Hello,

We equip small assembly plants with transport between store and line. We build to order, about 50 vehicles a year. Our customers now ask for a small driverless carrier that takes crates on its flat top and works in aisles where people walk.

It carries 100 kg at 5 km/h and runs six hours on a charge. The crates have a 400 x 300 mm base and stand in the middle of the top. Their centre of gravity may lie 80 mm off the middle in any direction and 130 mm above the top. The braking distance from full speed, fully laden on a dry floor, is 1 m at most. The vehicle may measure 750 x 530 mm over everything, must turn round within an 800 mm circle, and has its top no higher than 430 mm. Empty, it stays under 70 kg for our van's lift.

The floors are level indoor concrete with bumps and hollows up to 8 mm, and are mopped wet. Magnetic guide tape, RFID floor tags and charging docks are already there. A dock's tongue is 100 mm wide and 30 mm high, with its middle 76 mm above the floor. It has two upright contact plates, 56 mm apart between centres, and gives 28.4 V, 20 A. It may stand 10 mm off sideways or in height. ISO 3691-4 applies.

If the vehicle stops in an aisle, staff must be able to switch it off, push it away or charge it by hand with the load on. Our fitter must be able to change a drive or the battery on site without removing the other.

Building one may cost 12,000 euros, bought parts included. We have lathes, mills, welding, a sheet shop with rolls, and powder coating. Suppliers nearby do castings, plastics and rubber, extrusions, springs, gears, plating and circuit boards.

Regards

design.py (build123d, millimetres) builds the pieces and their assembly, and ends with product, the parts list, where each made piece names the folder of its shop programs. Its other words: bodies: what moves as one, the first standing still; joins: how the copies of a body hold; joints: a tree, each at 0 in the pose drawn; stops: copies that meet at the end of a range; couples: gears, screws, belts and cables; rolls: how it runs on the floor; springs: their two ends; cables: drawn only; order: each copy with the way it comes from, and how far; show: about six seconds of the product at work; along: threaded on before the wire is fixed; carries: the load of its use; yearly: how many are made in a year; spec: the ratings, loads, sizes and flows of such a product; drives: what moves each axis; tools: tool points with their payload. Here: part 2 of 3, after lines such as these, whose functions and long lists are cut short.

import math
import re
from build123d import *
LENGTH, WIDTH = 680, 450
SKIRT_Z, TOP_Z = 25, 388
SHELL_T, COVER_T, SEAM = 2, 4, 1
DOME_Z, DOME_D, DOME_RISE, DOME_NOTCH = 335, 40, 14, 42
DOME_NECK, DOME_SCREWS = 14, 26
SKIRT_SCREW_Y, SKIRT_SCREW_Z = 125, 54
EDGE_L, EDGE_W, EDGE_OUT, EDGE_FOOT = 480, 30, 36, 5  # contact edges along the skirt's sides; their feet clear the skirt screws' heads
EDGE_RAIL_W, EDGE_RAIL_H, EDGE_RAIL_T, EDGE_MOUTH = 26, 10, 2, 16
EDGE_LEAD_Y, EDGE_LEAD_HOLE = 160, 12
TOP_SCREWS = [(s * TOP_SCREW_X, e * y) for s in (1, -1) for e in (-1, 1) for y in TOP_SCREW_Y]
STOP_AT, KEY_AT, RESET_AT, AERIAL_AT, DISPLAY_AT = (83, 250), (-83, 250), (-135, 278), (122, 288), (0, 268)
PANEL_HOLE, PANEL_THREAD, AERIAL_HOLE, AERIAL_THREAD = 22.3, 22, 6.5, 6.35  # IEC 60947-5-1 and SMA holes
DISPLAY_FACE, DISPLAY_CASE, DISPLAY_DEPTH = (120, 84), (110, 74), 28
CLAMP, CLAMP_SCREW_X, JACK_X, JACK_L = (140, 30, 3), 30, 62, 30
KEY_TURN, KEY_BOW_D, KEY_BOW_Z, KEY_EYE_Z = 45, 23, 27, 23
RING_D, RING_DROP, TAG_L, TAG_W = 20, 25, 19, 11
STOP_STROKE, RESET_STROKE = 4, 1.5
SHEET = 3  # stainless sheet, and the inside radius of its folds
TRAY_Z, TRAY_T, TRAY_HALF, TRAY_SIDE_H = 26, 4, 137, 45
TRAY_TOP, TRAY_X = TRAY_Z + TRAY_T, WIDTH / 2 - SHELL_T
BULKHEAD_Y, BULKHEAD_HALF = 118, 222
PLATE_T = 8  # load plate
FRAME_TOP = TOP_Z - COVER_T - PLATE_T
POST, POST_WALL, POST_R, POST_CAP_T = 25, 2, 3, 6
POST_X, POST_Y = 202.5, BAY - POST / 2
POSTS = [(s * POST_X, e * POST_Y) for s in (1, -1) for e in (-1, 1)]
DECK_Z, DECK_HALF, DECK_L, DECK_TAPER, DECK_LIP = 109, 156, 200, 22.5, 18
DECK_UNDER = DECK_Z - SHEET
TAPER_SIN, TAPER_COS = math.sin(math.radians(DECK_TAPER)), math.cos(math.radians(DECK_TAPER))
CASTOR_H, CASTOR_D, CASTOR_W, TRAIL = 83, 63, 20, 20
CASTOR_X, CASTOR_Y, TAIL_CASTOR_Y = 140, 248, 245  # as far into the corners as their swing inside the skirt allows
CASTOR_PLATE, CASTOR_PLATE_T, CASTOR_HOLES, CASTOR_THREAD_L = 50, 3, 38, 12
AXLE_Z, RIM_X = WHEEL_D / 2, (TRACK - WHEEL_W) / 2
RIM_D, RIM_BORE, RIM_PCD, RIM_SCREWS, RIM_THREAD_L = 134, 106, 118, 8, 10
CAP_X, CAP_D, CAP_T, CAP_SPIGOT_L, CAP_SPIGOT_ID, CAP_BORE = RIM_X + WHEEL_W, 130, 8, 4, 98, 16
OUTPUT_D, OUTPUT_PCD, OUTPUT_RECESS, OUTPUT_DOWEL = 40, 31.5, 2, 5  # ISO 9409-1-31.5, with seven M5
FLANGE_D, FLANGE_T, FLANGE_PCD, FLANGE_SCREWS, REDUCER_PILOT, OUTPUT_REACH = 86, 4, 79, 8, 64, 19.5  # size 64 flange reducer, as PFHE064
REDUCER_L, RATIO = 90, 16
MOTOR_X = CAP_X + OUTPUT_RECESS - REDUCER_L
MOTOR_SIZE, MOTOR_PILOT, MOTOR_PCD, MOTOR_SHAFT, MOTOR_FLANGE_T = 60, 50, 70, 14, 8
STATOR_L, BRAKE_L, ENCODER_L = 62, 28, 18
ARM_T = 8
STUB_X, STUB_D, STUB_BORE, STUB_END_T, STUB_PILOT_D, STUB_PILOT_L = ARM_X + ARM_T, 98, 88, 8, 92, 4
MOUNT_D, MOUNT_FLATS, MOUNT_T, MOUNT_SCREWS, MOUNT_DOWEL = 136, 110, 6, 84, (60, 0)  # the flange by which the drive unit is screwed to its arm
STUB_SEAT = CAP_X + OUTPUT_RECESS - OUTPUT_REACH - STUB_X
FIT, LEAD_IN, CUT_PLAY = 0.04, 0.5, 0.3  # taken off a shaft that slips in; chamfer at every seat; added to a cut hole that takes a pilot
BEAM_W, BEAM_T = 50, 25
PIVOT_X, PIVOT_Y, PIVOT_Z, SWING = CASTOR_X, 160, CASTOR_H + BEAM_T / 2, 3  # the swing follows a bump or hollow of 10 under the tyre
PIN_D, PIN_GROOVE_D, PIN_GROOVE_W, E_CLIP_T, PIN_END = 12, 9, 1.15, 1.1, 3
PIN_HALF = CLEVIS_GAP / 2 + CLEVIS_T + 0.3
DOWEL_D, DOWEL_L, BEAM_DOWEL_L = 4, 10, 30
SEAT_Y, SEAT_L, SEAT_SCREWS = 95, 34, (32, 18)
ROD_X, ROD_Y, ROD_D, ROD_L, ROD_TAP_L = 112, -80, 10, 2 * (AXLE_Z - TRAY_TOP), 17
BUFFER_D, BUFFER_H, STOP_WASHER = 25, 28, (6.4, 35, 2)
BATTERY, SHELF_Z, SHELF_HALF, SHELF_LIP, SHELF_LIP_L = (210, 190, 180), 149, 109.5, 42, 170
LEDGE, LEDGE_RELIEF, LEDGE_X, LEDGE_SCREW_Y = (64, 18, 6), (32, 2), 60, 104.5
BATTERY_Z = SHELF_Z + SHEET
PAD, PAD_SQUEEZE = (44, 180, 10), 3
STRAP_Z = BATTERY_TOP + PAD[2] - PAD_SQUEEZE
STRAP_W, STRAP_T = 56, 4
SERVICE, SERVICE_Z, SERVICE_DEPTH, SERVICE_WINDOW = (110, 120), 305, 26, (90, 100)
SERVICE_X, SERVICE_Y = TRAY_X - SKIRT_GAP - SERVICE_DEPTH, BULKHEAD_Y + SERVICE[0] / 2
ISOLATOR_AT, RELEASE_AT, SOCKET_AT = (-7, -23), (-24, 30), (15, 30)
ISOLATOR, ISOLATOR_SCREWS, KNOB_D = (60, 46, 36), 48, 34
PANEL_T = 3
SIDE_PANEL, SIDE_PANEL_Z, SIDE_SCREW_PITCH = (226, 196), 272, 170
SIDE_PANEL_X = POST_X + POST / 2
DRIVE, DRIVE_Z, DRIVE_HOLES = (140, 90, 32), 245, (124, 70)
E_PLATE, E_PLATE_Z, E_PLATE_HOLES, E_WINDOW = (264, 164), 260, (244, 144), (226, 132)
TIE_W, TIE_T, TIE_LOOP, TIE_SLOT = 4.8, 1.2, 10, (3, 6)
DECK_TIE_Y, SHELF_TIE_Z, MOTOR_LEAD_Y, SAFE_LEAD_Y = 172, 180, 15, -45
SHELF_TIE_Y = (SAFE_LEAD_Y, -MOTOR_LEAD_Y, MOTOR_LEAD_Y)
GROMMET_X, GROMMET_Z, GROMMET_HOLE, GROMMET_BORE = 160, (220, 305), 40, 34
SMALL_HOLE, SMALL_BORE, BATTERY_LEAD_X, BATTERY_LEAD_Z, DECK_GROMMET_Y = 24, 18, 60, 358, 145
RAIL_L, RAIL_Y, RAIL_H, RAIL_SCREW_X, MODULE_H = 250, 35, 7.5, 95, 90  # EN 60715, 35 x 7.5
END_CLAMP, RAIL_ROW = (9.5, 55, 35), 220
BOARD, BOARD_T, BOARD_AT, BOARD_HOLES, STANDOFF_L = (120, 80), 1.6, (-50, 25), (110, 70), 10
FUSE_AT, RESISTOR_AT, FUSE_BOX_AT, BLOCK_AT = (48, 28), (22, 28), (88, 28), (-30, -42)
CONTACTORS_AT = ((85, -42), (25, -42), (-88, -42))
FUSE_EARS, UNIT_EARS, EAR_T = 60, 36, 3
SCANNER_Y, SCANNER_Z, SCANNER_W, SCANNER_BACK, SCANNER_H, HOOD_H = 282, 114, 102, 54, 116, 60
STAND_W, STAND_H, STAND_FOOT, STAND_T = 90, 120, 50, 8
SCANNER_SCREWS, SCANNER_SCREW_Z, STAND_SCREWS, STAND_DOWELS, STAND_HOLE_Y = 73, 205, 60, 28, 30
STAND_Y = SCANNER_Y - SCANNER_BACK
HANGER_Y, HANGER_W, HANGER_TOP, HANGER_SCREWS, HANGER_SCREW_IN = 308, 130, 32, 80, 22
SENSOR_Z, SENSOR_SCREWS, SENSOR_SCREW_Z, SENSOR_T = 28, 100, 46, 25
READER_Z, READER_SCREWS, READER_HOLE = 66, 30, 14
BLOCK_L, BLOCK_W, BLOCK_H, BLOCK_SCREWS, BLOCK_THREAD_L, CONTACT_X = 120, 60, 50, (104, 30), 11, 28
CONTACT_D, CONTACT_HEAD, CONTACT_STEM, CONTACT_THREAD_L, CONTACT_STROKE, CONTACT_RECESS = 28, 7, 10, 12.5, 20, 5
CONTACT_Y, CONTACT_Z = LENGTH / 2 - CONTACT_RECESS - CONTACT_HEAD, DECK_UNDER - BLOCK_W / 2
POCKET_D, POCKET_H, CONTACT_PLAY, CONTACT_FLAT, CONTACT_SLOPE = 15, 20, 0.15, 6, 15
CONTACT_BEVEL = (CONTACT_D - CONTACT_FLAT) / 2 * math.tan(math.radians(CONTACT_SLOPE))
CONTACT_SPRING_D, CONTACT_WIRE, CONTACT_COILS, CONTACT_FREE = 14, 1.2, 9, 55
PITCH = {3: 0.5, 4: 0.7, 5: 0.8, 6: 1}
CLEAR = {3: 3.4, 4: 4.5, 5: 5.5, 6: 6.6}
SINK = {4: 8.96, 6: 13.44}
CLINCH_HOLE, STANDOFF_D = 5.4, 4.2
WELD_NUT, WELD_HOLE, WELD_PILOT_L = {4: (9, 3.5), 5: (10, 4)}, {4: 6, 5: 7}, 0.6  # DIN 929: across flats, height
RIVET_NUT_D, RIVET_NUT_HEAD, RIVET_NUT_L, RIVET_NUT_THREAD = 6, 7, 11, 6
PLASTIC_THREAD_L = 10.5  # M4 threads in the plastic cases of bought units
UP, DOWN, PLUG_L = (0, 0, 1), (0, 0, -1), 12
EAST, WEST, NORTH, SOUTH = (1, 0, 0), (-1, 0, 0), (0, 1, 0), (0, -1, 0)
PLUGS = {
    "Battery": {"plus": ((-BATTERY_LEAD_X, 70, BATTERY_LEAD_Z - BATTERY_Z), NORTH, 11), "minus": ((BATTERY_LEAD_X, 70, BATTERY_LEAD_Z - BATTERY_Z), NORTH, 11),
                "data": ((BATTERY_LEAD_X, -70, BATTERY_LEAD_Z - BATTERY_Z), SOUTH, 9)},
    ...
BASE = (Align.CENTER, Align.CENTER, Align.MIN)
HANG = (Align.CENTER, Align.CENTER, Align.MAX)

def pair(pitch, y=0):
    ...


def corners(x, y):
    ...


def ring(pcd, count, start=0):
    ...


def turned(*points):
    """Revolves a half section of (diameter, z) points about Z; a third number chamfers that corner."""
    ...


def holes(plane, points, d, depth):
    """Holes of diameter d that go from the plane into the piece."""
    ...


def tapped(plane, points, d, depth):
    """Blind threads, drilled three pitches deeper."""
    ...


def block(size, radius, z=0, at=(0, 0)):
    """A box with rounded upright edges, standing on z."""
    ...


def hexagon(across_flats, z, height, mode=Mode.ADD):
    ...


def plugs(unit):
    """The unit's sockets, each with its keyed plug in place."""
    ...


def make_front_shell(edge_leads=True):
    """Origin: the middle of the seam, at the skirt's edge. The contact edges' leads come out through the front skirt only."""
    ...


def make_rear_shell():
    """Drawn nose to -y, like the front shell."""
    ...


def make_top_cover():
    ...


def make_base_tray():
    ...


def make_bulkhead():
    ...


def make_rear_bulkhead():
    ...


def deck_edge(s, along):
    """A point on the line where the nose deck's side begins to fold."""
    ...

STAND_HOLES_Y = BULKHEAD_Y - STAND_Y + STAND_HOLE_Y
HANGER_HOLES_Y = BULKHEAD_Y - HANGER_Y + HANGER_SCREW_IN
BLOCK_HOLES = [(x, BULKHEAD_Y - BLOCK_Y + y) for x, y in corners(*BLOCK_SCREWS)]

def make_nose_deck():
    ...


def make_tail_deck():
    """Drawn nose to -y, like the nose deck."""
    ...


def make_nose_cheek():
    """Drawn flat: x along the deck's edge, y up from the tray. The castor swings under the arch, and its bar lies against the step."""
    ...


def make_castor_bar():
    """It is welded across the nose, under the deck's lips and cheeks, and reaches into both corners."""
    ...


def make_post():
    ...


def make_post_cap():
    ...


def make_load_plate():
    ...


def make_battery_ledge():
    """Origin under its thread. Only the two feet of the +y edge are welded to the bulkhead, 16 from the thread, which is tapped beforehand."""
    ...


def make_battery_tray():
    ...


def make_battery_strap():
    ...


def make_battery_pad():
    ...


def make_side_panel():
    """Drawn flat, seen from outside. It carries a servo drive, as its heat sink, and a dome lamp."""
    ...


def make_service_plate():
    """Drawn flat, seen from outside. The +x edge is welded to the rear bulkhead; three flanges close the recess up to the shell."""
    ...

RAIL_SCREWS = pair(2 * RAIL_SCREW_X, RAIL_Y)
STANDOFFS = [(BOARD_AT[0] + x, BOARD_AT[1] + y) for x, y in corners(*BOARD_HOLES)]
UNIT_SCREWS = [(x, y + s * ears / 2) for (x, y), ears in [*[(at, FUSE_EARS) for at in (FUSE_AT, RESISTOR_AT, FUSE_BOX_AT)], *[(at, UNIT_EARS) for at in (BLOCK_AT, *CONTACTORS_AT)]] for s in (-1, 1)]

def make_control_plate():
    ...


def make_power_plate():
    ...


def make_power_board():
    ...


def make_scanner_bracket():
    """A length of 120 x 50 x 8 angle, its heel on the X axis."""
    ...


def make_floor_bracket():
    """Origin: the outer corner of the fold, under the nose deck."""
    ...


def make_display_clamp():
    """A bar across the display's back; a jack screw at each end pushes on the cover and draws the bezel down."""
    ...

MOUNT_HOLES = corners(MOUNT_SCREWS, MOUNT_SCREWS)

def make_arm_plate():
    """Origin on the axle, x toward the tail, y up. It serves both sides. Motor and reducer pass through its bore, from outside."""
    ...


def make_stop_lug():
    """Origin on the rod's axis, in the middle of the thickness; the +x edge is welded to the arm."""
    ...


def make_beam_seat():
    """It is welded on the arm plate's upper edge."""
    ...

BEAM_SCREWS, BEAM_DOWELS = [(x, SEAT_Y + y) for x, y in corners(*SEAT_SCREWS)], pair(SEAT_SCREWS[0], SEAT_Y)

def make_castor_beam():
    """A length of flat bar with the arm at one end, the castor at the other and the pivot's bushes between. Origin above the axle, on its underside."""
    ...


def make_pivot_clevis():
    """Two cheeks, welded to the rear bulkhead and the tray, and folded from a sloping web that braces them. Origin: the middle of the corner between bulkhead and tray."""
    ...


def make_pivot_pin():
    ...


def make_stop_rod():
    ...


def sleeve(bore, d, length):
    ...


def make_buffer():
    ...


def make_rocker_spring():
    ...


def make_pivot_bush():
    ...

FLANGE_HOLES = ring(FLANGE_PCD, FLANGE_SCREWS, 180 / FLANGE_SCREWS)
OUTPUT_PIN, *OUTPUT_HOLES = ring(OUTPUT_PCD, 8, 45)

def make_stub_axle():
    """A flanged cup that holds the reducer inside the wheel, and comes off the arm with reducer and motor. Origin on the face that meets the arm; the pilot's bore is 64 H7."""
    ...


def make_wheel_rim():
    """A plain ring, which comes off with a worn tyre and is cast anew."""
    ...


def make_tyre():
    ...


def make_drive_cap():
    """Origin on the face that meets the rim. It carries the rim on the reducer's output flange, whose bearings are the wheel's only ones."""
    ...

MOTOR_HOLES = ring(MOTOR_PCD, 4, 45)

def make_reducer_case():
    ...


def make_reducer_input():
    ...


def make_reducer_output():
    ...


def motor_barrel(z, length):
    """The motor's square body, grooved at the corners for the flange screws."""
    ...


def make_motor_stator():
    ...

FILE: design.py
def make_motor_rotor():
    tail = -(STATOR_L + BRAKE_L + 8)
    with BuildPart() as rotor:
        turned((0, tail), (8, tail), (8, -STATOR_L), (MOTOR_SHAFT, -STATOR_L), (MOTOR_SHAFT, 9 - STATOR_L), (30, 9 - STATOR_L), (30, -13), (MOTOR_SHAFT, -13), (MOTOR_SHAFT, 30, LEAD_IN), (0, 30))
        with Locations((MOTOR_SHAFT / 2, 0, 8)):
            Box(4, 5, 20, align=BASE)  # key, DIN 6885
    return rotor.part


def make_motor_brake():
    with BuildPart() as brake:
        motor_barrel(0, BRAKE_L)
        holes(Plane.XY, [(0, 0)], 15, BRAKE_L)
        plugs("Motor brake")
    return brake.part


def make_motor_encoder():
    with BuildPart() as encoder:
        motor_barrel(0, ENCODER_L)
        holes(Plane.XY, [(0, 0)], 8.2, 9)
        with Locations((12, 37, -4)):
            Box(18, 14, 12, align=HANG)
        plugs("Motor encoder")
    return encoder.part


def make_flange_o_ring():
    with BuildPart() as seal:
        Torus((52 + 1.5) / 2, 1.5 / 2)
    return seal.part


# ---- Castor; the origin of its parts is the swivel axis at the floor, that of its wheel the axle
CROWN_Z = CASTOR_H - 10


def make_castor_plate():
    with BuildPart() as plate:
        block((CASTOR_PLATE, CASTOR_PLATE, CASTOR_PLATE_T), 5, CASTOR_H - CASTOR_PLATE_T)
        turned((0, CROWN_Z - 9), (20, CROWN_Z - 9), (20, CROWN_Z - 6.1), (12, CROWN_Z - 6.1), (12, CROWN_Z + 0.05), (40, CROWN_Z + 0.05, 2), (40, CASTOR_H - 1), (0, CASTOR_H - 1))
        holes(Plane.XY.offset(CASTOR_H), corners(CASTOR_HOLES, CASTOR_HOLES), CLEAR[5], CASTOR_PLATE_T)
    return plate.part


def make_castor_fork():
    axle = CASTOR_D / 2
    with BuildPart() as fork:
        with BuildSketch(Plane.YZ):
            Polygon((-16, CROWN_Z - 3), (-16, CROWN_Z - 12), (TRAIL - 7, axle - 5), (TRAIL + 9, axle), (16, CROWN_Z - 3), align=None)
            with Locations((TRAIL, axle)):
                Circle(9)
        extrude(amount=CASTOR_W / 2 + 3.5, both=True)
        Box(CASTOR_W + 2, 4 * TRAIL, CROWN_Z - 3, align=BASE, mode=Mode.SUBTRACT)
        turned((12.1, CROWN_Z - 6), (42, CROWN_Z - 6), (42, CROWN_Z, 1.5), (12.1, CROWN_Z))
        with Locations(Pos(0, TRAIL, axle) * Rot(0, 90, 0)):
            Cylinder(4, CASTOR_W + 8)
    return fork.part


def make_castor_wheel():
    half, rim = CASTOR_W / 2, CASTOR_D - 15
    with BuildPart() as wheel:
        turned((8.1, -half - 0.9), (20, -half - 0.9), (24, -5), (rim - 4, -5), (rim, -half), (CASTOR_D, -half), (CASTOR_D, half), (rim, half), (rim - 4, 5), (24, 5), (20, half + 0.9), (8.1, half + 0.9))
        fillet(wheel.edges().filter_by(GeomType.CIRCLE).group_by(SortBy.RADIUS)[-1], 4)
    return wheel.part


# ---- Charging contacts
def make_contact_block():
    """Origin: the middle of the face that looks at the dock, z along the contacts; the +y face lies under the tail deck."""
    with BuildPart() as holder:
        Box(BLOCK_L, BLOCK_W, BLOCK_H, align=BASE)
        holes(Plane.XY.offset(BLOCK_H), pair(2 * CONTACT_X), CONTACT_STEM, BLOCK_H)
        holes(Plane.XY.offset(POCKET_H), pair(2 * CONTACT_X), POCKET_D, POCKET_H)
        tapped(Plane((0, BLOCK_W / 2, BLOCK_H / 2), WEST, NORTH), corners(*BLOCK_SCREWS), 4, BLOCK_THREAD_L)
    return holder.part


CONTACT_SHOULDER = CONTACT_STROKE + BLOCK_H


def make_charging_contact():
    """Origin on the back of the head. The shallow cone meets the dock's plate end on; the stem is guided over 30."""
    stem, tip = CONTACT_STEM - CONTACT_PLAY, CONTACT_SHOULDER + CONTACT_THREAD_L
    with BuildPart() as contact:
        turned((0, -CONTACT_HEAD), (CONTACT_FLAT, -CONTACT_HEAD), (CONTACT_D, CONTACT_BEVEL - CONTACT_HEAD), (CONTACT_D, 0), (stem, 0), (stem, CONTACT_SHOULDER),
               (6, CONTACT_SHOULDER), (6, tip, 0.7), (0, tip))
    return contact.part


def make_contact_spring():
    return sleeve(CONTACT_SPRING_D - 2 * CONTACT_WIRE, CONTACT_SPRING_D, CONTACT_STROKE + POCKET_H)


LUG_L, LUG_T, LUG_RISE, LUG_TURN, WASHER_T, THIN_NUT = 22, 1, 3.5, 45, 1.6, 3


def make_ring_terminal():
    with BuildPart() as lug:
        with BuildSketch():
            Circle(6)
            Rectangle(6, LUG_L, align=(Align.CENTER, Align.MAX))
            Circle(3.2, mode=Mode.SUBTRACT)
        extrude(amount=LUG_T)
        with Locations(Plane((0, -LUG_L, LUG_RISE), z_dir=NORTH)):
            Cylinder(LUG_RISE, 10, align=BASE)
    return lug.part


# ---- Bought electrics; each stands on z = 0 on the face that it is fixed by
def make_battery():
    """A closed plastic case with its poles in shrouded plugs; the strap bears on it only through the foam pad."""
    with BuildPart() as pack:
        block(BATTERY, 8)
        chamfer(pack.edges().group_by(Axis.Z)[0] + pack.edges().group_by(Axis.Z)[-1], 3)
        for at, _, _ in PLUGS["Battery"].values():
            block((22, 24, at[2] + 8 - BATTERY[2]), 3, BATTERY[2], (at[0], at[1] - math.copysign(12, at[1])))
        with BuildSketch(Plane.YZ.offset(BATTERY_LEAD_X - 7)):  # carrying handles
            with Locations((0, BATTERY[2])):
                RectangleRounded(100, 64, 12)
                RectangleRounded(84, 48, 6, mode=Mode.SUBTRACT)
        mirror(extrude(amount=14), about=Plane.YZ)
        plugs("Battery")
    return pack.part


def make_servo_drive():
    with BuildPart() as drive:
        block((*DRIVE[:2], 10), 3)
        block((DRIVE[0] - 6, DRIVE[1] - 6, DRIVE[2]), 3)
        holes(Plane((0, 0, 0), EAST, DOWN), corners(*DRIVE_HOLES), 4, 8)
        plugs("Servo drive")
    return drive.part


def eared(unit, size, ears):
    """A unit on a foot with two screw holes, ears apart."""
    with BuildPart() as case:
        block((size[0], ears + 10, EAR_T), 4)
        block(size, 2)
        holes(Plane.XY.offset(EAR_T), [(0, -ears / 2), (0, ears / 2)], CLEAR[4], EAR_T)
        plugs(unit)
    return case.part


def make_fuse_holder():
    return eared("Fuse holder", (26, 48, 24), FUSE_EARS)


def make_fuse_box():
    return eared("Fuse box", (44, 48, 24), FUSE_EARS)


def make_precharge_resistor():
    return eared("Precharge resistor", (16, 48, 16), FUSE_EARS)


def make_isolator():
    """It hangs behind its panel, which lies on z = 0."""
    with BuildPart() as switch:
        block(ISOLATOR, 3, -ISOLATOR[2])
        holes(Plane.XY, [(0, 0)], 12.1, 15)
        holes(Plane.XY.offset(-9.95), [(0, 0)], 20.1, 5.1)  # the contact rotor's room
        holes(Plane.XY, pair(ISOLATOR_SCREWS), 4, PLASTIC_THREAD_L)
        plugs("Isolator")
    return switch.part


def make_isolator_knob():
    with BuildPart() as knob:
        turned((0, -15), (20, -15), (20, -10), (12, -10), (12, 0.5), (KNOB_D, 0.5), (KNOB_D, 8, 1), (0, 8))
        block((8, KNOB_D - 3, 15), 3, 8)
    return knob.part


def make_contactor():
    return eared("Contactor", (50, 25, 48), UNIT_EARS)


def make_terminal_block():
    return eared("Terminal block", (54, 27, 32), UNIT_EARS)


def make_rail():
    with BuildPart() as rail:
        with BuildSketch(Plane.YZ):
            Polygon((0, 0), (13.5, 0), (13.5, RAIL_H - 1), (17.5, RAIL_H - 1), (17.5, RAIL_H), (12.5, RAIL_H), (12.5, 1), (0, 1), align=None)
            mirror(about=Plane.YZ)
        extrude(amount=RAIL_L / 2, both=True)
        holes(Plane.XY.offset(1), pair(2 * RAIL_SCREW_X), CLEAR[4], 1)
    return rail.part


RAIL_UNITS = {"Computer": (65, 90, 80), "Ethernet switch": (5, 25, 70), "Converter": (-30, 35, 80), "Safety controller": (-80, 60, 85)}  # place, width, depth


def catches(width):
    """Two sprung catches that snap over the rail's lips."""
    for s in (1, -1):
        with BuildSketch(Plane.YZ) as section:
            Polygon(*[(s * y, z) for y, z in ((17.5, 0), (17.5, -1), (16.9, -1), (17.5, -3), (18.7, -3), (18.7, 0))][::s], align=None)
        extrude(section.sketch, amount=width / 2, both=True)


def make_end_clamp():
    with BuildPart() as clamp:
        block(END_CLAMP, 1)
        catches(END_CLAMP[0])
    return clamp.part


def rail_unit(unit, fins=0):
    _, width, depth = RAIL_UNITS[unit]
    with BuildPart() as case:
        block((width, MODULE_H, depth), 2)
        catches(20)
        if fins:
            with Locations((0, MODULE_H / 2, depth / 2)):
                with GridLocations(width / (fins + 1), 0, fins, 1):
                    Box(4, 16, depth, mode=Mode.SUBTRACT)
        plugs(unit)
    return case.part


def make_computer():
    return rail_unit("Computer", fins=10)


def make_ethernet_switch():
    return rail_unit("Ethernet switch")


def make_converter():
    return rail_unit("Converter", fins=3)


def make_safety_controller():
    return rail_unit("Safety controller")


# The scanner hangs upside down; the origin is on its axis, at the hood's free end.
FASCIA_H, DIGIT_Z = 34, 80


def make_scanner():
    with BuildPart() as case:
        with BuildSketch(Plane.XY.offset(HOOD_H)):
            Circle(SCANNER_W / 2)
            Rectangle(SCANNER_W, SCANNER_BACK, align=(Align.CENTER, Align.MIN))
        extrude(amount=SCANNER_H - HOOD_H)
        with Locations((0, 0, HOOD_H)):
            Box(SCANNER_W, SCANNER_W, FASCIA_H, align=(Align.CENTER, Align.MAX, Align.MIN), mode=Mode.SUBTRACT)
        holes(Plane((0, SCANNER_BACK, 0), WEST, NORTH), pair(SCANNER_SCREWS, SCANNER_SCREW_Z - SCANNER_Z), 5, 10)
        plugs("Scanner")
    return case.part


def make_scanner_hood():
    with BuildPart() as hood:
        turned((0, 0), (94, 0, 2), (94, 10), (90, 10), (66, HOOD_H), (0, HOOD_H))
        with Locations((0, 0, HOOD_H)):
            Cylinder(SCANNER_W / 2, FASCIA_H, 180, rotation=(0, 0, 180), align=None)
        with Locations((0, -SCANNER_W / 2, DIGIT_Z)):
            Box(8, 4, 12, mode=Mode.SUBTRACT)
    return hood.part


def make_scanner_digit():
    with BuildPart() as digit:
        Box(8, 2, 12)
    return digit.part


def make_guide_sensor():
    """Drawn as on the bracket: y is the height above the floor."""
    with BuildPart() as sensor:
        block((140, 26, SENSOR_T), 3, at=(0, SENSOR_Z + 13))
        holes(Plane((0, 0, 0), WEST, DOWN), pair(SENSOR_SCREWS, SENSOR_SCREW_Z), 4, PLASTIC_THREAD_L)
        plugs("Guide sensor")
    return sensor.part


def make_tag_reader():
    with BuildPart() as reader:
        block((44, 48, 22), 4, at=(0, SENSOR_Z + 24))
        holes(Plane((0, 0, 0), WEST, DOWN), pair(READER_SCREWS, READER_Z), 4, PLASTIC_THREAD_L)
        plugs("Tag reader")
    return reader.part


def make_edge_rail():
    """It holds a contact edge, and the skirt screws hold it. Origin: the middle of the face that meets the skirt."""
    with BuildPart() as rail:
        with BuildSketch(Plane.YZ):
            Rectangle(EDGE_RAIL_W, EDGE_RAIL_H, align=(Align.CENTER, Align.MIN))
            with Locations((0, EDGE_RAIL_T)):
                Rectangle(EDGE_RAIL_W - 2 * EDGE_RAIL_T, EDGE_RAIL_H - 2 * EDGE_RAIL_T, align=(Align.CENTER, Align.MIN), mode=Mode.SUBTRACT)
                Rectangle(EDGE_MOUTH, EDGE_RAIL_H, align=(Align.CENTER, Align.MIN), mode=Mode.SUBTRACT)
        extrude(amount=EDGE_L / 2, both=True)
        holes(Plane.XY.offset(EDGE_RAIL_T), pair(2 * SKIRT_SCREW_Y), CLEAR[5], EDGE_RAIL_T)
        holes(Plane.XY.offset(EDGE_RAIL_T), [(-EDGE_LEAD_Y, 0)], EDGE_LEAD_HOLE, EDGE_RAIL_T)
    return rail.part


def make_contact_edge():
    """A rubber profile, drawn solid, with the same origin as its rail."""
    with BuildPart() as edge:
        with BuildSketch(Plane.YZ) as section:
            with Locations((0, EDGE_RAIL_H)):
                Rectangle(EDGE_W, EDGE_OUT - EDGE_RAIL_H, align=(Align.CENTER, Align.MIN))
            fillet(section.vertices().group_by(Axis.Y)[-1], 8)
            with Locations((0, EDGE_FOOT)):
                Rectangle(EDGE_MOUTH - 0.5, EDGE_RAIL_H, align=(Align.CENTER, Align.MIN))
                Rectangle(EDGE_RAIL_W - 2 * EDGE_RAIL_T - 1, EDGE_RAIL_H - EDGE_RAIL_T - EDGE_FOOT, align=(Align.CENTER, Align.MIN))
        extrude(amount=EDGE_L / 2, both=True)
        plugs("Contact edge")
    return edge.part


def make_dome_lamp():
    shell = WIDTH / 2 - SIDE_PANEL_X - PANEL_T
    with BuildPart() as lamp:
        with BuildSketch(Plane.XZ):
            with BuildLine():
                dome = EllipticalCenterArc((1, shell + 2), DOME_D / 2 - 2.5, DOME_RISE - 2, start_angle=0, arc_size=90)
                Polyline(dome @ 1, (0, shell + DOME_RISE), (0, -16), (DOME_NECK / 2, -16), (DOME_NECK / 2, 0), (DOME_D / 2, 0), (DOME_D / 2, shell + 2), dome @ 0)
            make_face()
        revolve(axis=Axis.Z)
        holes(Plane((0, 0, 0), EAST, DOWN), pair(DOME_SCREWS), 4, PLASTIC_THREAD_L)
        plugs("Dome lamp")
    return lamp.part


def make_display():
    with BuildPart() as display:
        block((*DISPLAY_FACE, 1.5), 4)
        block((*DISPLAY_CASE, DISPLAY_DEPTH), 3, -DISPLAY_DEPTH)
        holes(Plane((0, 0, -DISPLAY_DEPTH), EAST, DOWN), pair(2 * CLAMP_SCREW_X), 4, PLASTIC_THREAD_L)
        plugs("Display")
    return display.part


def panel_switch(unit, bezel_d, bezel_h, bore, depth):
    """A switch for a 22 hole, with a bore for its moving part."""
    tail = PLUGS[unit]["contacts"][0][2]
    with BuildPart() as switch:
        turned((0, tail), (20, tail), (20, -16), (PANEL_THREAD, -16), (PANEL_THREAD, 0), (bezel_d, 0), (bezel_d, bezel_h, 1), (bore, bezel_h), (bore, bezel_h - depth), (0, bezel_h - depth))
        plugs(unit)
    return switch.part


def make_stop_switch():
    return panel_switch("Stop switch", 24, 8, 12.1, 16 + STOP_STROKE)


def make_stop_button():
    with BuildPart() as button:
        turned((0, -8), (12, -8), (12, 8 + STOP_STROKE), (24.4, 8 + STOP_STROKE), (24.4, 7), (27, 7), (27, 19), (0, 19))
        fillet(button.edges().group_by(Axis.Z)[-1], 2)
    return button.part


def make_reset_switch():
    return panel_switch("Reset switch", 26, 5, 16.1, 8 + RESET_STROKE)


def make_reset_button():
    with BuildPart() as button:
        turned((0, -3), (16, -3), (16, 8), (0, 8))
        fillet(button.edges().group_by(Axis.Z)[-1], 2)
    return button.part


def make_brake_release_switch():
    return panel_switch("Brake release switch", 26, 5, 16.1, 8 + RESET_STROKE)


def make_charge_socket():
    with BuildPart() as socket:
        turned((0, -24), (20, -24), (20, -16), (PANEL_THREAD, -16), (PANEL_THREAD, 0), (27, 0), (27, 3, 1), (21, 3), (21, 12, 1), (0, 12))
        holes(Plane.XY.offset(12), ring(10, 3, 30), 3, 12)  # plus, minus and inhibit
        with Locations((0, 10.5, 12)):  # keyway
            Box(3, 3, 9, align=HANG, mode=Mode.SUBTRACT)
        plugs("Charge socket")
    return socket.part


def make_key_switch():
    return panel_switch("Key switch", 28, 7, 13.1, 17)


def make_key():
    """The key in its barrel."""
    with BuildPart() as key:
        turned((0, -10), (13, -10), (13, 8), (0, 8))
        with BuildSketch(Plane.XZ):
            Polygon((-5, 8), (5, 8), (5, 12), (10, KEY_BOW_Z - 5), (-10, KEY_BOW_Z - 5), (-5, 12), align=None)
            with Locations((0, KEY_BOW_Z)):
                Circle(KEY_BOW_D / 2)
            with Locations((0, KEY_EYE_Z)):
                Circle(2, mode=Mode.SUBTRACT)
        extrude(amount=1.25, both=True)
    return key.part


def make_key_ring():
    with BuildPart() as loop:
        Torus(RING_D / 2, 0.75)
    return loop.part


def make_key_tag():
    """Origin in its eye."""
    with BuildPart() as tag:
        with BuildSketch(Plane.XZ):
            with Locations((-TAG_L / 2, 0)):
                SlotCenterToCenter(TAG_L, TAG_W)
            Circle(2, mode=Mode.SUBTRACT)
        extrude(amount=1, both=True)
    return tag.part


def make_aerial_socket():
    with BuildPart() as socket:
        turned((0, -10), (AERIAL_THREAD, -10), (AERIAL_THREAD, 9, 0.4), (4.6, 9), (4.6, 6), (0, 6))
        hexagon(8, 0, 2)
        plugs("Aerial socket")
    return socket.part


def make_grommet(hole, bore):
    with BuildPart() as grommet:
        turned((bore, -2, 1), (hole + 3, -2), (hole + 3, 0), (hole, 0), (hole, SHEET), (hole + 6, SHEET), (hole + 6, SHEET + 2), (bore, SHEET + 2, 1))
    return grommet.part


def make_cable_tie():
    """Origin on the sheet's face, under the lead, which runs along y. The band passes through two slots."""
    with BuildPart() as tie:
        with BuildSketch(Plane.XZ):
            with Locations((0, TIE_LOOP / 2)):
                for half, mode in ((TIE_LOOP / 2 + TIE_T, Mode.ADD), (TIE_LOOP / 2, Mode.SUBTRACT)):
                    Circle(half, mode=mode)
                    Rectangle(2 * half, half + SHEET, align=(Align.CENTER, Align.MAX), mode=mode)
        extrude(amount=TIE_W / 2, both=True)
        block((5, TIE_W + 2, 4), 1, TIE_LOOP + TIE_T / 2)
    return tie.part


# ---- Fasteners
def make_cap_screw(d, length):
    head, key = {3: (5.5, 2.5), 4: (7, 3), 5: (8.5, 4), 6: (10, 5)}[d]
    with BuildPart() as screw:
        turned((0, -length), (d, -length, d / 10), (d, 0), (head, 0), (head, d, d / 12), (0, d))
        hexagon(key, d, -0.55 * d, Mode.SUBTRACT)
    return screw.part


def make_button_screw(d, length):
    head, high, key = {4: (7.6, 2.2, 2.5), 5: (9.5, 2.75, 3), 6: (10.5, 3.3, 4)}[d]
    with BuildPart() as screw:
        with BuildSketch(Plane.XZ):
            with BuildLine():
                crown = RadiusArc((head / 2, 0.15 * high), (0.62 * key, high), -0.6 * head)
                Polyline(crown @ 1, (0, high), (0, -length), (0.4 * d, -length), (d / 2, d / 10 - length), (d / 2, 0), (head / 2, 0), crown @ 0)
            make_face()
        revolve(axis=Axis.Z)
        hexagon(key, high, -0.6 * high, Mode.SUBTRACT)
    return screw.part


def make_countersunk_screw(d, length):
    with BuildPart() as screw:
        turned((0, -length), (d, -length, d / 10), (d, (d - SINK[d]) / 2), (SINK[d], 0), (0, 0))
        hexagon({4: 2.5, 6: 4}[d], 0, -0.44 * d, Mode.SUBTRACT)
    return screw.part


def make_jack_screw():
    with BuildPart() as screw:
        turned((0, -JACK_L), (4, -JACK_L, 0.4), (4, 0), (0, 0))
        hexagon(7, 0, 2.8)
    return screw.part


def make_nut(d, across_flats, height):
    with BuildPart() as nut:
        hexagon(across_flats, 0, height)
        holes(Plane.XY.offset(height), [(0, 0)], d, height)
    return nut.part


def make_clinch_nut():
    with BuildPart() as nut:
        turned((4, -0.9), (CLINCH_HOLE, -0.9), (CLINCH_HOLE, 0), (7.9, 0), (7.9, 2), (4, 2))
    return nut.part


def make_weld_nut(d):
    across_flats, height = WELD_NUT[d]
    with BuildPart() as nut:
        hexagon(across_flats, 0, height)
        Cylinder((WELD_HOLE[d] - 0.05) / 2, WELD_PILOT_L, align=HANG)
        holes(Plane.XY.offset(height), [(0, 0)], d, height + WELD_PILOT_L)
    return nut.part


def make_rivet_nut():
    with BuildPart() as nut:  # setting it swells a collar behind the wall, which isn't drawn
        turned((4, -RIVET_NUT_L), (RIVET_NUT_D, -RIVET_NUT_L, 0.3), (RIVET_NUT_D, (RIVET_NUT_D - RIVET_NUT_HEAD) / 2), (RIVET_NUT_HEAD, 0), (4.6, 0),
               (4.6, RIVET_NUT_THREAD - RIVET_NUT_L), (4, RIVET_NUT_THREAD - RIVET_NUT_L))
    return nut.part


def make_dowel(d, length):
    with BuildPart() as pin:
        turned((0, 0), (d, 0, d / 10), (d, length, d / 10), (0, length))
    return pin.part


def make_e_clip():
    with BuildPart() as clip:
        with BuildSketch():
            Circle(18.5 / 2)
            Circle(PIN_GROOVE_D / 2, mode=Mode.SUBTRACT)
            Rectangle(PIN_D, 7.6, align=(Align.MIN, Align.CENTER), mode=Mode.SUBTRACT)
        extrude(amount=E_CLIP_T)
    return clip.part


# ---- Places
FLIP = Rot(180, 0, 0)
ENDS = [Location(), Rot(0, 0, 180)]  # nose, tail
SIDES = {"left": 1, "right": -1}
AXLES = [Plane((0, 0, AXLE_Z), NORTH, (s, 0, 0)).location for s in SIDES.values()]  # z runs outward along each axle
MOTORS = [axle * Pos(0, 0, MOTOR_X) * Rot(0, 0, turn) for axle, turn in zip(AXLES, (0, 180))]  # plugs on top
BRAKES = [motor * Pos(0, 0, -STATOR_L) for motor in MOTORS]
ENCODERS = [motor * Pos(0, 0, -STATOR_L - BRAKE_L) for motor in MOTORS]
FLANKS = [Plane((0, 0, 0), (0, s, 0), (s, 0, 0)).location for s in SIDES.values()]  # y up, z outward
WALLS = [end * Plane.XZ.offset(BULKHEAD_Y).location for end in ENDS]  # the bulkheads' outer faces
DECKS = [end * Pos(0, -BULKHEAD_Y, DECK_UNDER) for end in ENDS]
SEATS = [Pos(s * CASTOR_X, y) for y in (-CASTOR_Y, TAIL_CASTOR_Y) for s in SIDES.values()]
CASTORS = [tuple(seat.position)[:2] for seat in SEATS]
HANGER = Plane.XZ.offset(HANGER_Y).location  # the floor bracket's outer face
DOCK = Pos(0, CONTACT_Y, CONTACT_Z) * Plane.XZ.location  # between the backs of the contacts' heads; z runs forward along their stems
CONTROL, POWER = [wall * Pos(0, E_PLATE_Z, PANEL_T) for wall in WALLS]
RECESS = FLANKS[1] * Pos(-SERVICE_Y, SERVICE_Z, SERVICE_X)  # the service plate's inner face
ON_TOP = Pos(0, 0, TOP_Z)
KEY = ON_TOP * Pos(*KEY_AT) * Rot(0, 0, KEY_TURN)
RING = KEY * Pos(0, 0, KEY_EYE_Z - 1.2) * Rot(0, -RING_DROP, 0) * Pos(-RING_D / 2, 0, 0)
TAG = RING * Pos(-RING_D / 2, 0, 0) * Rot(0, RING_DROP, 0) * Pos(0, 0, -1.2) * Rot(0, -18, 0)
LUGS = [DOCK * Pos(x, 0, CONTACT_SHOULDER + WASHER_T + THIN_NUT) * Rot(0, 0, math.copysign(LUG_TURN, x)) for x, _ in pair(2 * CONTACT_X)]
UNITS = {
    "Battery": [Pos(0, 0, BATTERY_Z)],
    "Fuse holder": [POWER * Pos(*FUSE_AT)],
    "Fuse box": [POWER * Pos(*FUSE_BOX_AT)],
    "Precharge resistor": [POWER * Pos(*RESISTOR_AT)],
    "Isolator": [RECESS * Pos(*ISOLATOR_AT)],
    "Brake release switch": [RECESS * Pos(*RELEASE_AT, SHEET)],
    "Charge socket": [RECESS * Pos(*SOCKET_AT, SHEET)],
    "Contactor": [POWER * Pos(*at) for at in CONTACTORS_AT],
    "Terminal block": [POWER * Pos(*BLOCK_AT)],
    "Power board": [POWER * Pos(*BOARD_AT, STANDOFF_L - PANEL_T)],
    "Servo drive": [flank * Pos(0, DRIVE_Z, SIDE_PANEL_X) * Rot(0, 180, 0) for flank in FLANKS],
    "Dome lamp": [flank * Pos(0, DOME_Z, SIDE_PANEL_X + PANEL_T) for flank in FLANKS],
    **{unit: [CONTROL * Pos(x, RAIL_Y, RAIL_H)] for unit, (x, _, _) in RAIL_UNITS.items()},
    "Scanner": [end * Pos(0, -SCANNER_Y, SCANNER_Z) for end in ENDS],
    "Guide sensor": [HANGER * Pos(0, 0, -PANEL_T) * Rot(0, 180, 0)],
    "Tag reader": [HANGER],
    "Contact edge": [flank * Pos(0, SKIRT_SCREW_Z, WIDTH / 2) * Rot(0, 0, turn) for flank, turn in zip(FLANKS, (0, 180))],  # both plugs toward the nose
    "Display": [ON_TOP * Pos(*DISPLAY_AT)],
    "Stop switch": [ON_TOP * Pos(*STOP_AT)],
    "Key switch": [ON_TOP * Pos(*KEY_AT)],
    "Reset switch": [ON_TOP * Pos(*RESET_AT)],
    "Aerial socket": [ON_TOP * Pos(*AERIAL_AT)],
    "Motor stator": MOTORS,
    "Motor brake": BRAKES,
    "Motor encoder": ENCODERS,
}


def at(places, points, z=0, turn=Location()):
    """Each of the points, at height z, in each of the places."""
    return [place * Pos(x, y, z) * turn for place in places for x, y in points]


def put(piece, places):
    return [place * piece for place in places]


if __name__ == "__main__":
    HERE, MIDDLE = [Location()], [(0, 0)]
    RODS, CONTACTS = pair(2 * ROD_X, ROD_Y)[::-1], pair(2 * CONTACT_X)
    PIVOTS = [Plane((s * PIVOT_X, PIVOT_Y, PIVOT_Z), NORTH, (s, 0, 0)).location for s in SIDES.values()]
    LEDGES = at(ENDS[::-1], pair(2 * LEDGE_X, LEDGE_SCREW_Y), SHELF_Z) + at(ENDS[::-1], [(0, LEDGE_SCREW_Y)], STRAP_Z)  # their upper faces
    BEAMS = [Pos(s * PIVOT_X, 0) for s in SIDES.values()]
    SKIRT_SCREWS, PANELS = pair(2 * SKIRT_SCREW_Y, SKIRT_SCREW_Z), at(FLANKS, [(0, SIDE_PANEL_Z)], SIDE_PANEL_X)
    STAND = at(ENDS, [(0, -STAND_Y)], DECK_Z)
    CHEEKS = [DECKS[0] * Plane(deck_edge(s, 0) + Vector(s * TAPER_COS, -TAPER_SIN) * SHEET * (s > 0) + (0, 0, TRAY_TOP - DECK_UNDER),
                               deck_edge(s, 1) - deck_edge(s, 0), (-TAPER_COS, s * TAPER_SIN, 0)).location for s in SIDES.values()]
    assembly = Compound(children=[
        Pos(0, 0, TRAY_Z) * make_base_tray(),  # Base tray-1
        WALLS[0] * Pos(0, TRAY_TOP, -SHEET) * make_bulkhead(),  # Bulkhead-1
        WALLS[1] * Pos(0, TRAY_TOP, -SHEET) * make_rear_bulkhead(),  # Rear bulkhead-1
        *put(make_battery_ledge(), at(LEDGES, MIDDLE, -LEDGE[2])),  # Battery ledge
        RECESS * make_service_plate(),  # Service plate-1
        *put(make_post(), [Pos(x, y, TRAY_TOP) * Rot(0, 0, 180 * (x < 0)) for x, y in POSTS]),  # Post
        *put(make_post_cap(), at(HERE, POSTS, FRAME_TOP - POST_CAP_T)),  # Post cap
        DECKS[0] * make_nose_deck(),  # Nose deck-1
        DECKS[1] * make_tail_deck(),  # Tail deck-1
        *put(make_nose_cheek(), CHEEKS),  # Nose cheek
        Pos(0, -CASTOR_Y, CASTOR_H) * make_castor_bar(),  # Castor bar-1
        *put(make_weld_nut(4), at([CONTROL, POWER], corners(*E_PLATE_HOLES), -PANEL_T - SHEET, FLIP) + at(DECKS[:1], pair(HANGER_SCREWS, HANGER_HOLES_Y), SHEET)),  # Small weld nut
        *put(make_weld_nut(5), at(FLANKS, SKIRT_SCREWS, TRAY_X - TRAY_T, FLIP) + at(DECKS, pair(STAND_SCREWS, STAND_HOLES_Y), 0, FLIP)),  # Large weld nut

        *put(make_rivet_nut(), at(PANELS, corners(2 * POST_Y, SIDE_SCREW_PITCH))),  # Rivet nut
        Pos(0, 0, FRAME_TOP) * make_load_plate(),  # Load plate-1
        *put(make_countersunk_screw(6, 12), at(HERE, POSTS, FRAME_TOP + PLATE_T - SHELL_T)),  # Load plate screw
        ENDS[0] * Pos(0, 0, SKIRT_Z) * make_front_shell(),  # Front shell-1
        ENDS[1] * Pos(0, 0, SKIRT_Z) * make_rear_shell(),  # Rear shell-1
        *put(make_edge_rail(), UNITS["Contact edge"]),  # Edge rail
        *put(make_button_screw(5, 16), at(FLANKS, SKIRT_SCREWS, WIDTH / 2 + EDGE_RAIL_T)),  # Skirt screw
        *put(make_contact_edge(), UNITS["Contact edge"]),  # Contact edge
        Pos(0, 0, TOP_Z - COVER_T) * make_top_cover(),  # Top cover-1
        *put(make_countersunk_screw(4, 12), at(HERE, TOP_SCREWS, TOP_Z)),  # Cover screw
        *put(make_castor_plate(), SEATS),  # Castor plate
        *put(make_castor_fork(), at(HERE, CASTORS)),  # Castor fork
        *put(make_castor_wheel(), [Pos(x, y + TRAIL, CASTOR_D / 2) * Rot(0, 90, 0) for x, y in CASTORS]),  # Castor wheel
        *put(make_cap_screw(5, 10), at(SEATS[:2], corners(CASTOR_HOLES, CASTOR_HOLES), CASTOR_H - CASTOR_PLATE_T, FLIP)),  # Castor screw
        *put(make_cap_screw(5, 12), at(SEATS[2:], corners(CASTOR_HOLES, CASTOR_HOLES), CASTOR_H - CASTOR_PLATE_T, FLIP)),  # Tail castor screw
        *put(make_pivot_clevis(), at(BEAMS, [(0, BULKHEAD_Y)], TRAY_TOP)),  # Pivot clevis
        *put(make_dowel(DOWEL_D, DOWEL_L), at(AXLES, [MOUNT_DOWEL], STUB_X + STUB_PILOT_L - DOWEL_L) + at(STAND, pair(STAND_DOWELS, STAND_HOLE_Y), -SHEET)),  # Dowel
        *put(make_button_screw(6, 16), at(HERE, RODS, TRAY_Z, FLIP)),  # Tray screw
        *put(make_pivot_pin(), PIVOTS),  # Pivot pin
        *put(make_e_clip(), [p * Pos(0, 0, z) * Rot(0, 0, -90 * s) for p, s in zip(PIVOTS, SIDES.values()) for z in (PIN_HALF, -PIN_HALF - E_CLIP_T)]),  # Pin clip
        *put(make_stop_rod(), at(HERE, RODS, TRAY_TOP)),  # Stop rod
        *put(make_buffer(), at(HERE, RODS, TRAY_TOP) + at(HERE, RODS, TRAY_TOP + ROD_L - BUFFER_H)),  # Buffer
        *put(make_rocker_spring(), at(HERE, RODS, AXLE_Z + ARM_T / 2)),  # Rocker spring
        *put(sleeve(*STOP_WASHER), at(HERE, RODS, TRAY_TOP + ROD_L)),  # Stop washer
        *put(make_button_screw(6, 16), at(HERE, RODS, TRAY_TOP + ROD_L + STOP_WASHER[2])),  # Stop screw
        *put(make_arm_plate(), [beam * AXLES[0] * Pos(0, 0, -ARM_T / 2) for beam in BEAMS]),  # Arm plate
        *put(make_stop_lug(), [Pos(x, y, AXLE_Z) * Rot(0, 0, 180 * (x < 0)) for x, y in RODS]),  # Stop lug
        *put(make_beam_seat(), at(BEAMS, [(0, SEAT_Y)], CASTOR_H - ARM_T)),  # Beam seat
        *put(make_castor_beam(), at(BEAMS, MIDDLE, CASTOR_H)),  # Castor beam
        *put(make_dowel(DOWEL_D, BEAM_DOWEL_L), at(BEAMS, BEAM_DOWELS, CASTOR_H + BEAM_T - BEAM_DOWEL_L)),  # Beam dowel
        *put(make_cap_screw(6, 35), at(BEAMS, BEAM_SCREWS, CASTOR_H + BEAM_T)),  # Beam screw
        *put(make_pivot_bush(), [p * turn * Pos(0, 0, BEAM_W / 2) for p in PIVOTS for turn in (Location(), FLIP)]),  # Pivot bush
        *put(make_stub_axle(), at(AXLES, MIDDLE, STUB_X)),  # Stub axle
        *put(make_cap_screw(6, 16), at(AXLES, MOUNT_HOLES, STUB_X + MOUNT_T)),  # Mount screw
        *put(make_reducer_case(), at(AXLES, MIDDLE, MOTOR_X)),  # Reducer case
        *put(make_reducer_input(), MOTORS),  # Reducer input
        *put(make_reducer_output(), at(AXLES, MIDDLE, MOTOR_X)),  # Reducer output
        *put(make_cap_screw(4, 12), at(AXLES, FLANGE_HOLES, STUB_X + STUB_SEAT - FLANGE_T, FLIP)),  # Axle screw
        *put(make_flange_o_ring(), at(MOTORS, MIDDLE, 0.575)),  # Flange O-ring
        *put(make_motor_stator(), MOTORS),  # Motor stator
        *put(make_motor_rotor(), MOTORS),  # Motor rotor
        *put(make_motor_brake(), BRAKES),  # Motor brake
        *put(make_motor_encoder(), ENCODERS),  # Motor encoder
        *put(make_cap_screw(5, 16), at(MOTORS, MOTOR_HOLES, -MOTOR_FLANGE_T, FLIP)),  # Motor screw
        *put(make_wheel_rim(), at(AXLES, MIDDLE, RIM_X)),  # Wheel rim
        *put(make_tyre(), at(AXLES, MIDDLE, RIM_X)),  # Tyre
        *put(make_drive_cap(), at(AXLES, MIDDLE, CAP_X)),  # Drive cap
        *put(make_dowel(OUTPUT_DOWEL, 10), at(AXLES, [OUTPUT_PIN], CAP_X + OUTPUT_RECESS - 5)),  # Output dowel
        *put(make_cap_screw(5, 16), at(AXLES, ring(RIM_PCD, RIM_SCREWS), CAP_X + CAP_T)),  # Rim screw
        *put(make_cap_screw(5, 12), at(AXLES, OUTPUT_HOLES, CAP_X + CAP_T)),  # Output screw
        Pos(0, 0, SHELF_Z) * make_battery_tray(),  # Battery tray-1
        *put(make_battery(), UNITS["Battery"]),  # Battery
        Pos(0, 0, STRAP_Z) * make_battery_strap(),  # Battery strap-1
        Pos(0, 0, STRAP_Z - PAD[2]) * make_battery_pad(),  # Battery pad-1
        *put(make_cap_screw(5, 10), at(LEDGES[:4], MIDDLE, SHEET) + at(LEDGES[4:], MIDDLE, STRAP_T)),  # Battery screw
        *put(make_cable_tie(), at(ENDS, [(0, -DECK_TIE_Y)], DECK_UNDER, FLIP) + [Pos(0, y) * flank * Pos(0, SHELF_TIE_Z, SHELF_HALF) for flank in FLANKS for y in SHELF_TIE_Y]),  # Cable tie
        *put(make_grommet(GROMMET_HOLE, GROMMET_BORE), at(WALLS, [p for z in GROMMET_Z for p in pair(2 * GROMMET_X, z)], -SHEET)),  # Large grommet
        *put(make_grommet(SMALL_HOLE, SMALL_BORE), at(WALLS, pair(2 * BATTERY_LEAD_X, BATTERY_LEAD_Z), -SHEET) + at(ENDS, [(0, -DECK_GROMMET_Y)], DECK_UNDER)),  # Small grommet
        *put(make_side_panel(), PANELS),  # Side panel
        *put(make_servo_drive(), UNITS["Servo drive"]),  # Servo drive
        *put(make_button_screw(4, 8), at(at(FLANKS, [(0, DRIVE_Z)]), corners(*DRIVE_HOLES), SIDE_PANEL_X + PANEL_T)),  # Drive screw
        *put(make_button_screw(4, 16), at(PANELS, corners(2 * POST_Y, SIDE_SCREW_PITCH), PANEL_T)),  # Panel screw
        *put(make_button_screw(4, 10), at([CONTROL, POWER], corners(*E_PLATE_HOLES))),  # Plate screw
        *put(make_dome_lamp(), UNITS["Dome lamp"]),  # Dome lamp
        *put(make_button_screw(4, 12), at(UNITS["Dome lamp"], pair(DOME_SCREWS), -PANEL_T, FLIP)),  # Lamp screw
        CONTROL * Pos(0, 0, -PANEL_T) * make_control_plate(),  # Control plate-1
        POWER * Pos(0, 0, -PANEL_T) * make_power_plate(),  # Power plate-1
        *put(make_clinch_nut(), at([CONTROL], RAIL_SCREWS, -PANEL_T, FLIP) + at([POWER], UNIT_SCREWS, -PANEL_T, FLIP) + at(UNITS["Display"], pair(2 * JACK_X), -DISPLAY_DEPTH)),  # Clinch nut
        CONTROL * Pos(0, RAIL_Y) * make_rail(),  # Rail-1
        *put(make_cap_screw(4, 8), at([CONTROL], RAIL_SCREWS, 1) + at([POWER], UNIT_SCREWS, EAR_T)),  # Unit screw
        *put(make_computer(), UNITS["Computer"]),  # Computer
        *put(make_ethernet_switch(), UNITS["Ethernet switch"]),  # Ethernet switch
        *put(make_converter(), UNITS["Converter"]),  # Converter
        *put(make_safety_controller(), UNITS["Safety controller"]),  # Safety controller
        *put(make_end_clamp(), at([CONTROL], pair(RAIL_ROW + END_CLAMP[0], RAIL_Y), RAIL_H)),  # End clamp
        *put(make_fuse_holder(), UNITS["Fuse holder"]),  # Fuse holder
        *put(make_fuse_box(), UNITS["Fuse box"]),  # Fuse box
        *put(make_precharge_resistor(), UNITS["Precharge resistor"]),  # Precharge resistor
        *put(make_isolator(), UNITS["Isolator"]),  # Isolator
        *put(make_isolator_knob(), UNITS["Isolator"]),  # Isolator knob
        *put(make_button_screw(4, 12), at(UNITS["Isolator"], pair(ISOLATOR_SCREWS), SHEET)),  # Isolator screw
        *put(make_brake_release_switch(), UNITS["Brake release switch"]),  # Brake release switch
        *put(make_reset_button(), UNITS["Brake release switch"]),  # Brake release button
        *put(make_charge_socket(), UNITS["Charge socket"]),  # Charge socket
        *put(make_contactor(), UNITS["Contactor"]),  # Contactor
        *put(make_terminal_block(), UNITS["Terminal block"]),  # Terminal block
        *put(sleeve(3, STANDOFF_D, STANDOFF_L), at([POWER], STANDOFFS, -PANEL_T)),  # Standoff
        *put(make_power_board(), UNITS["Power board"]),  # Power board
        *put(make_cap_screw(3, 6), at(UNITS["Power board"], corners(*BOARD_HOLES), BOARD_T)),  # Board screw
        *put(make_scanner_bracket(), STAND),  # Scanner bracket
        *put(make_scanner(), UNITS["Scanner"]),  # Scanner
        *put(make_scanner_hood(), UNITS["Scanner"]),  # Scanner hood
        *put(make_scanner_digit(), at(UNITS["Scanner"], [(0, 1 - SCANNER_W / 2)], DIGIT_Z)),  # Scanner digit
        *put(make_cap_screw(5, 16), at([end * Plane((0, STAND_T - STAND_Y, 0), WEST, NORTH).location for end in ENDS], pair(SCANNER_SCREWS, SCANNER_SCREW_Z))),  # Scanner screw
        *put(make_cap_screw(5, 16), at(STAND, pair(STAND_SCREWS, STAND_HOLE_Y), STAND_T)),  # Bracket screw
        Pos(0, -HANGER_Y, DECK_UNDER) * make_floor_bracket(),  # Floor bracket-1
        *put(make_button_screw(4, 10), at(DECKS[:1], pair(HANGER_SCREWS, HANGER_HOLES_Y), -PANEL_T, FLIP)),  # Hanger screw
        *put(make_guide_sensor(), UNITS["Guide sensor"]),  # Guide sensor
        *put(make_tag_reader(), UNITS["Tag reader"]),  # Tag reader
        *put(make_button_screw(4, 12), at([HANGER], pair(SENSOR_SCREWS, SENSOR_SCREW_Z))),  # Sensor screw
        *put(make_button_screw(4, 12), at([HANGER], pair(READER_SCREWS, READER_Z), -PANEL_T, FLIP)),  # Reader screw
        DOCK * Pos(0, 0, CONTACT_STROKE) * make_contact_block(),  # Contact block-1
        *put(make_button_screw(4, 12), at(DECKS[1:], BLOCK_HOLES, SHEET)),  # Block screw
        *put(make_charging_contact(), at([DOCK], CONTACTS)),  # Charging contact
        *put(make_contact_spring(), at([DOCK], CONTACTS)),  # Contact spring
        *put(make_ring_terminal(), LUGS),  # Ring terminal
        *put(sleeve(6.4, 18, WASHER_T), at([DOCK], CONTACTS, CONTACT_SHOULDER)),  # Contact washer
        *put(make_nut(6, 10, THIN_NUT), at(LUGS, MIDDLE, -THIN_NUT) + at(LUGS, MIDDLE, LUG_T)),  # Contact nut
        *put(make_display(), UNITS["Display"]),  # Display
        *put(make_display_clamp(), at(UNITS["Display"], MIDDLE, -DISPLAY_DEPTH - CLAMP[2])),  # Display clamp
        *put(make_button_screw(4, 12), at(UNITS["Display"], pair(2 * CLAMP_SCREW_X), -DISPLAY_DEPTH - CLAMP[2], FLIP)),  # Display screw
        *put(make_jack_screw(), at(UNITS["Display"], pair(2 * JACK_X), -COVER_T - JACK_L, FLIP)),  # Jack screw
        *put(make_stop_switch(), UNITS["Stop switch"]),  # Stop switch
        *put(make_stop_button(), UNITS["Stop switch"]),  # Stop button
        *put(make_reset_switch(), UNITS["Reset switch"]),  # Reset switch
        *put(make_reset_button(), UNITS["Reset switch"]),  # Reset button
        *put(make_key_switch(), UNITS["Key switch"]),  # Key switch
        KEY * make_key(),  # Key-1
        RING * make_key_ring(),  # Key ring-1
        TAG * make_key_tag(),  # Key tag-1
        *put(make_nut(PANEL_THREAD, 27, 4), at([ON_TOP], (STOP_AT, KEY_AT, RESET_AT), -COVER_T, FLIP * Rot(0, 0, 30)) + at([RECESS], (RELEASE_AT, SOCKET_AT), 0, FLIP)),  # Panel nut
        *put(make_aerial_socket(), UNITS["Aerial socket"]),  # Aerial socket
        *put(make_nut(AERIAL_THREAD, 9, 2), at(UNITS["Aerial socket"], MIDDLE, -COVER_T, FLIP)),  # Aerial nut
    ])


# ---- Product
def made(name, material, finish, **more):
    return {name: {"folder": name.lower().replace(" ", "_"), "material": material, "finish": finish, **more}}


def bought(name, what, finish, grams, material="steel", **more):
    return {name: {"bought": what, "finish": finish, "material": material, "grams": grams, **more}}


def thread(male, d, start, end, pitch=None):
    return {"male": male, "d": d, "pitch": pitch or PITCH[d], "from": start, "to": end}


def sunk(points, d, start, end):
    """Tapped holes along z in a bought unit."""
    return [thread(False, d, [x, y, start], [x, y, end]) for x, y in points]


def all_of(name, *numbers):
    """all_of("Post", 4) is Post-1 to Post-4; all_of("Post", 3, 4) the last two."""
    return [f"{name}-{k}" for k in range(numbers[0] if len(numbers) > 1 else 1, numbers[-1] + 1)]


def share(name, count, k):
    """The k-th set of count copies."""
    return all_of(name, count * (k - 1) + 1, count * k)


def step(copies, way=None, travel=30, **more):
    return {"put": [copies] if isinstance(copies, str) else copies, **({"from": way, "travel": travel} if way else {}), **more}


def group(name, *steps):
    return {"group": name, "steps": list(steps)}


STAINLESS, ALUMINIUM, SHEET_ALUMINIUM, GLOSS = "stainless steel 304", "aluminium 6061-T6", "aluminium 5052-H32", "#17181a paint"
MOTOR = "servo motor 24 V 200 W 0.64 N m 3000 rpm, 60 flange, with 0.64 N m spring brake 24 V 7 W on its own plug, and safety encoder with a second, sin/cos output"
REDUCER = "planetary reducer 16:1, two stages, size 64, sealed flange output on tapered roller bearings, 40 N m, 2300 N radial, 110 N m tilt"
CASTOR = "swivel castor 63 x 20, polyurethane, double ball race, 80 kg"
SCANNER = "safety laser scanner 270 degrees, 24 V 4 W, with status digit"
STOP = "emergency stop switch 22 mm, latching, 2 NC, 24 V 3 A"
RESET = "push button switch 22 mm, stainless, 1 NO, 24 V 2 A"
KEY_SWITCH = "key switch 22 mm, two positions, 24 V 2 A, with its key"
RELEASE = "momentary push button switch 22 mm, spring return, 2 NO, 24 V 2 A"
ISOLATOR_SWITCH = "battery isolator switch 48 V 100 A, panel mounted, with its knob"
BARREL = [thread(True, PANEL_THREAD, [0, 0, 0], [0, 0, -16], 1)]

PIECES = {
    **made("Base tray", STAINLESS, "stainless steel"),
    **made("Bulkhead", STAINLESS, "stainless steel"),
    **made("Rear bulkhead", STAINLESS, "stainless steel"),
    **made("Battery ledge", STAINLESS, "stainless steel"),
    **made("Service plate", STAINLESS, "stainless steel"),
    **made("Post", STAINLESS, "stainless steel"),
    **made("Post cap", STAINLESS, "stainless steel"),
    **made("Nose deck", STAINLESS, "stainless steel"),
    **made("Tail deck", STAINLESS, "stainless steel"),
    **made("Nose cheek", STAINLESS, "stainless steel"),
    **made("Castor bar", STAINLESS, "stainless steel"),
    **made("Load plate", ALUMINIUM, "aluminium"),
    **made("Front shell", "steel DC01", GLOSS),
    **made("Rear shell", "steel DC01", GLOSS),
    **made("Top cover", SHEET_ALUMINIUM, GLOSS),
    **made("Pivot clevis", STAINLESS, "stainless steel"),
    **made("Pivot pin", "steel C45", "blackened steel"),
    **made("Stop rod", STAINLESS, "stainless steel"),
    **made("Arm plate", "mild steel S235", "zinc steel"),
    **made("Rocker spring", STAINLESS, "stainless steel"),
    **made("Stop lug", "mild steel S235", "zinc steel"),
    **made("Beam seat", "mild steel S235", "zinc steel"),
    **made("Castor beam", ALUMINIUM, "black anodised aluminium"),
    **made("Stub axle", ALUMINIUM, "black anodised aluminium"),
    **made("Wheel rim", ALUMINIUM, "black anodised aluminium"),
    **made("Tyre", "TPU", "#d9541e plastic"),
    **made("Drive cap", ALUMINIUM, "black anodised aluminium"),
    **made("Battery tray", STAINLESS, "stainless steel"),
    **made("Battery strap", STAINLESS, "stainless steel"),
    **made("Battery pad", "foam", "black rubber"),
    **made("Side panel", SHEET_ALUMINIUM, "aluminium"),
    **made("Control plate", SHEET_ALUMINIUM, "aluminium"),
    **made("Power plate", SHEET_ALUMINIUM, "aluminium"),
    **made("Power board", "FR4", "green plastic"),
    **made("Scanner bracket", ALUMINIUM, "black anodised aluminium"),
    **made("Floor bracket", SHEET_ALUMINIUM, "aluminium"),
    **made("Display clamp", SHEET_ALUMINIUM, "aluminium"),
    **made("Contact block", "acetal (POM)", "white plastic"),
    **made("Charging contact", "copper", "nickel", threads=[thread(True, 6, [0, 0, CONTACT_SHOULDER + CONTACT_THREAD_L], [0, 0, CONTACT_SHOULDER])]),
    **made("Contact spring", STAINLESS, "stainless steel"),
    **bought("Motor stator", MOTOR, "#26282b paint", 750),
    **bought("Motor rotor", MOTOR, "steel", 280),
    **bought("Motor brake", MOTOR, "#45484d paint", 380),
    **bought("Motor encoder", MOTOR, "black plastic", 90, "ABS"),
    **bought("Reducer case", REDUCER, "#6d7278 paint", 950, threads=sunk(MOTOR_HOLES, 5, 0, 11)),
    **bought("Reducer input", REDUCER, "steel", 150),
    **bought("Reducer output", REDUCER, "steel", 220, threads=sunk(OUTPUT_HOLES, 5, REDUCER_L, REDUCER_L - 9)),
    **bought("Pivot bush", "flanged bush 12 x 16 x 14, sintered bronze", "bronze", 12, "sintered bronze"),
    **bought("Buffer", "hollow rubber buffer 25 x 28", "black rubber", 13, "rubber NR"),
    **bought("Stop washer", "mudguard washer 6.4 x 35 x 2", "zinc steel", 14.6),
    **bought("Contact washer", "large washer ISO 7093 M6", "zinc steel", 2.8),
    **bought("Castor plate", CASTOR, "zinc steel", 130),
    **bought("Castor fork", CASTOR, "zinc steel", 115),
    **bought("Castor wheel", CASTOR, "#55585c plastic", 80, "PA6"),
    **bought("Battery", "LiFePO4 battery pack 25.6 V 40 Ah, 80 A peak, with BMS protection, thermistor and a CAN port for charge state, current and temperature", "#23508c plastic", 10000, "ABS"),
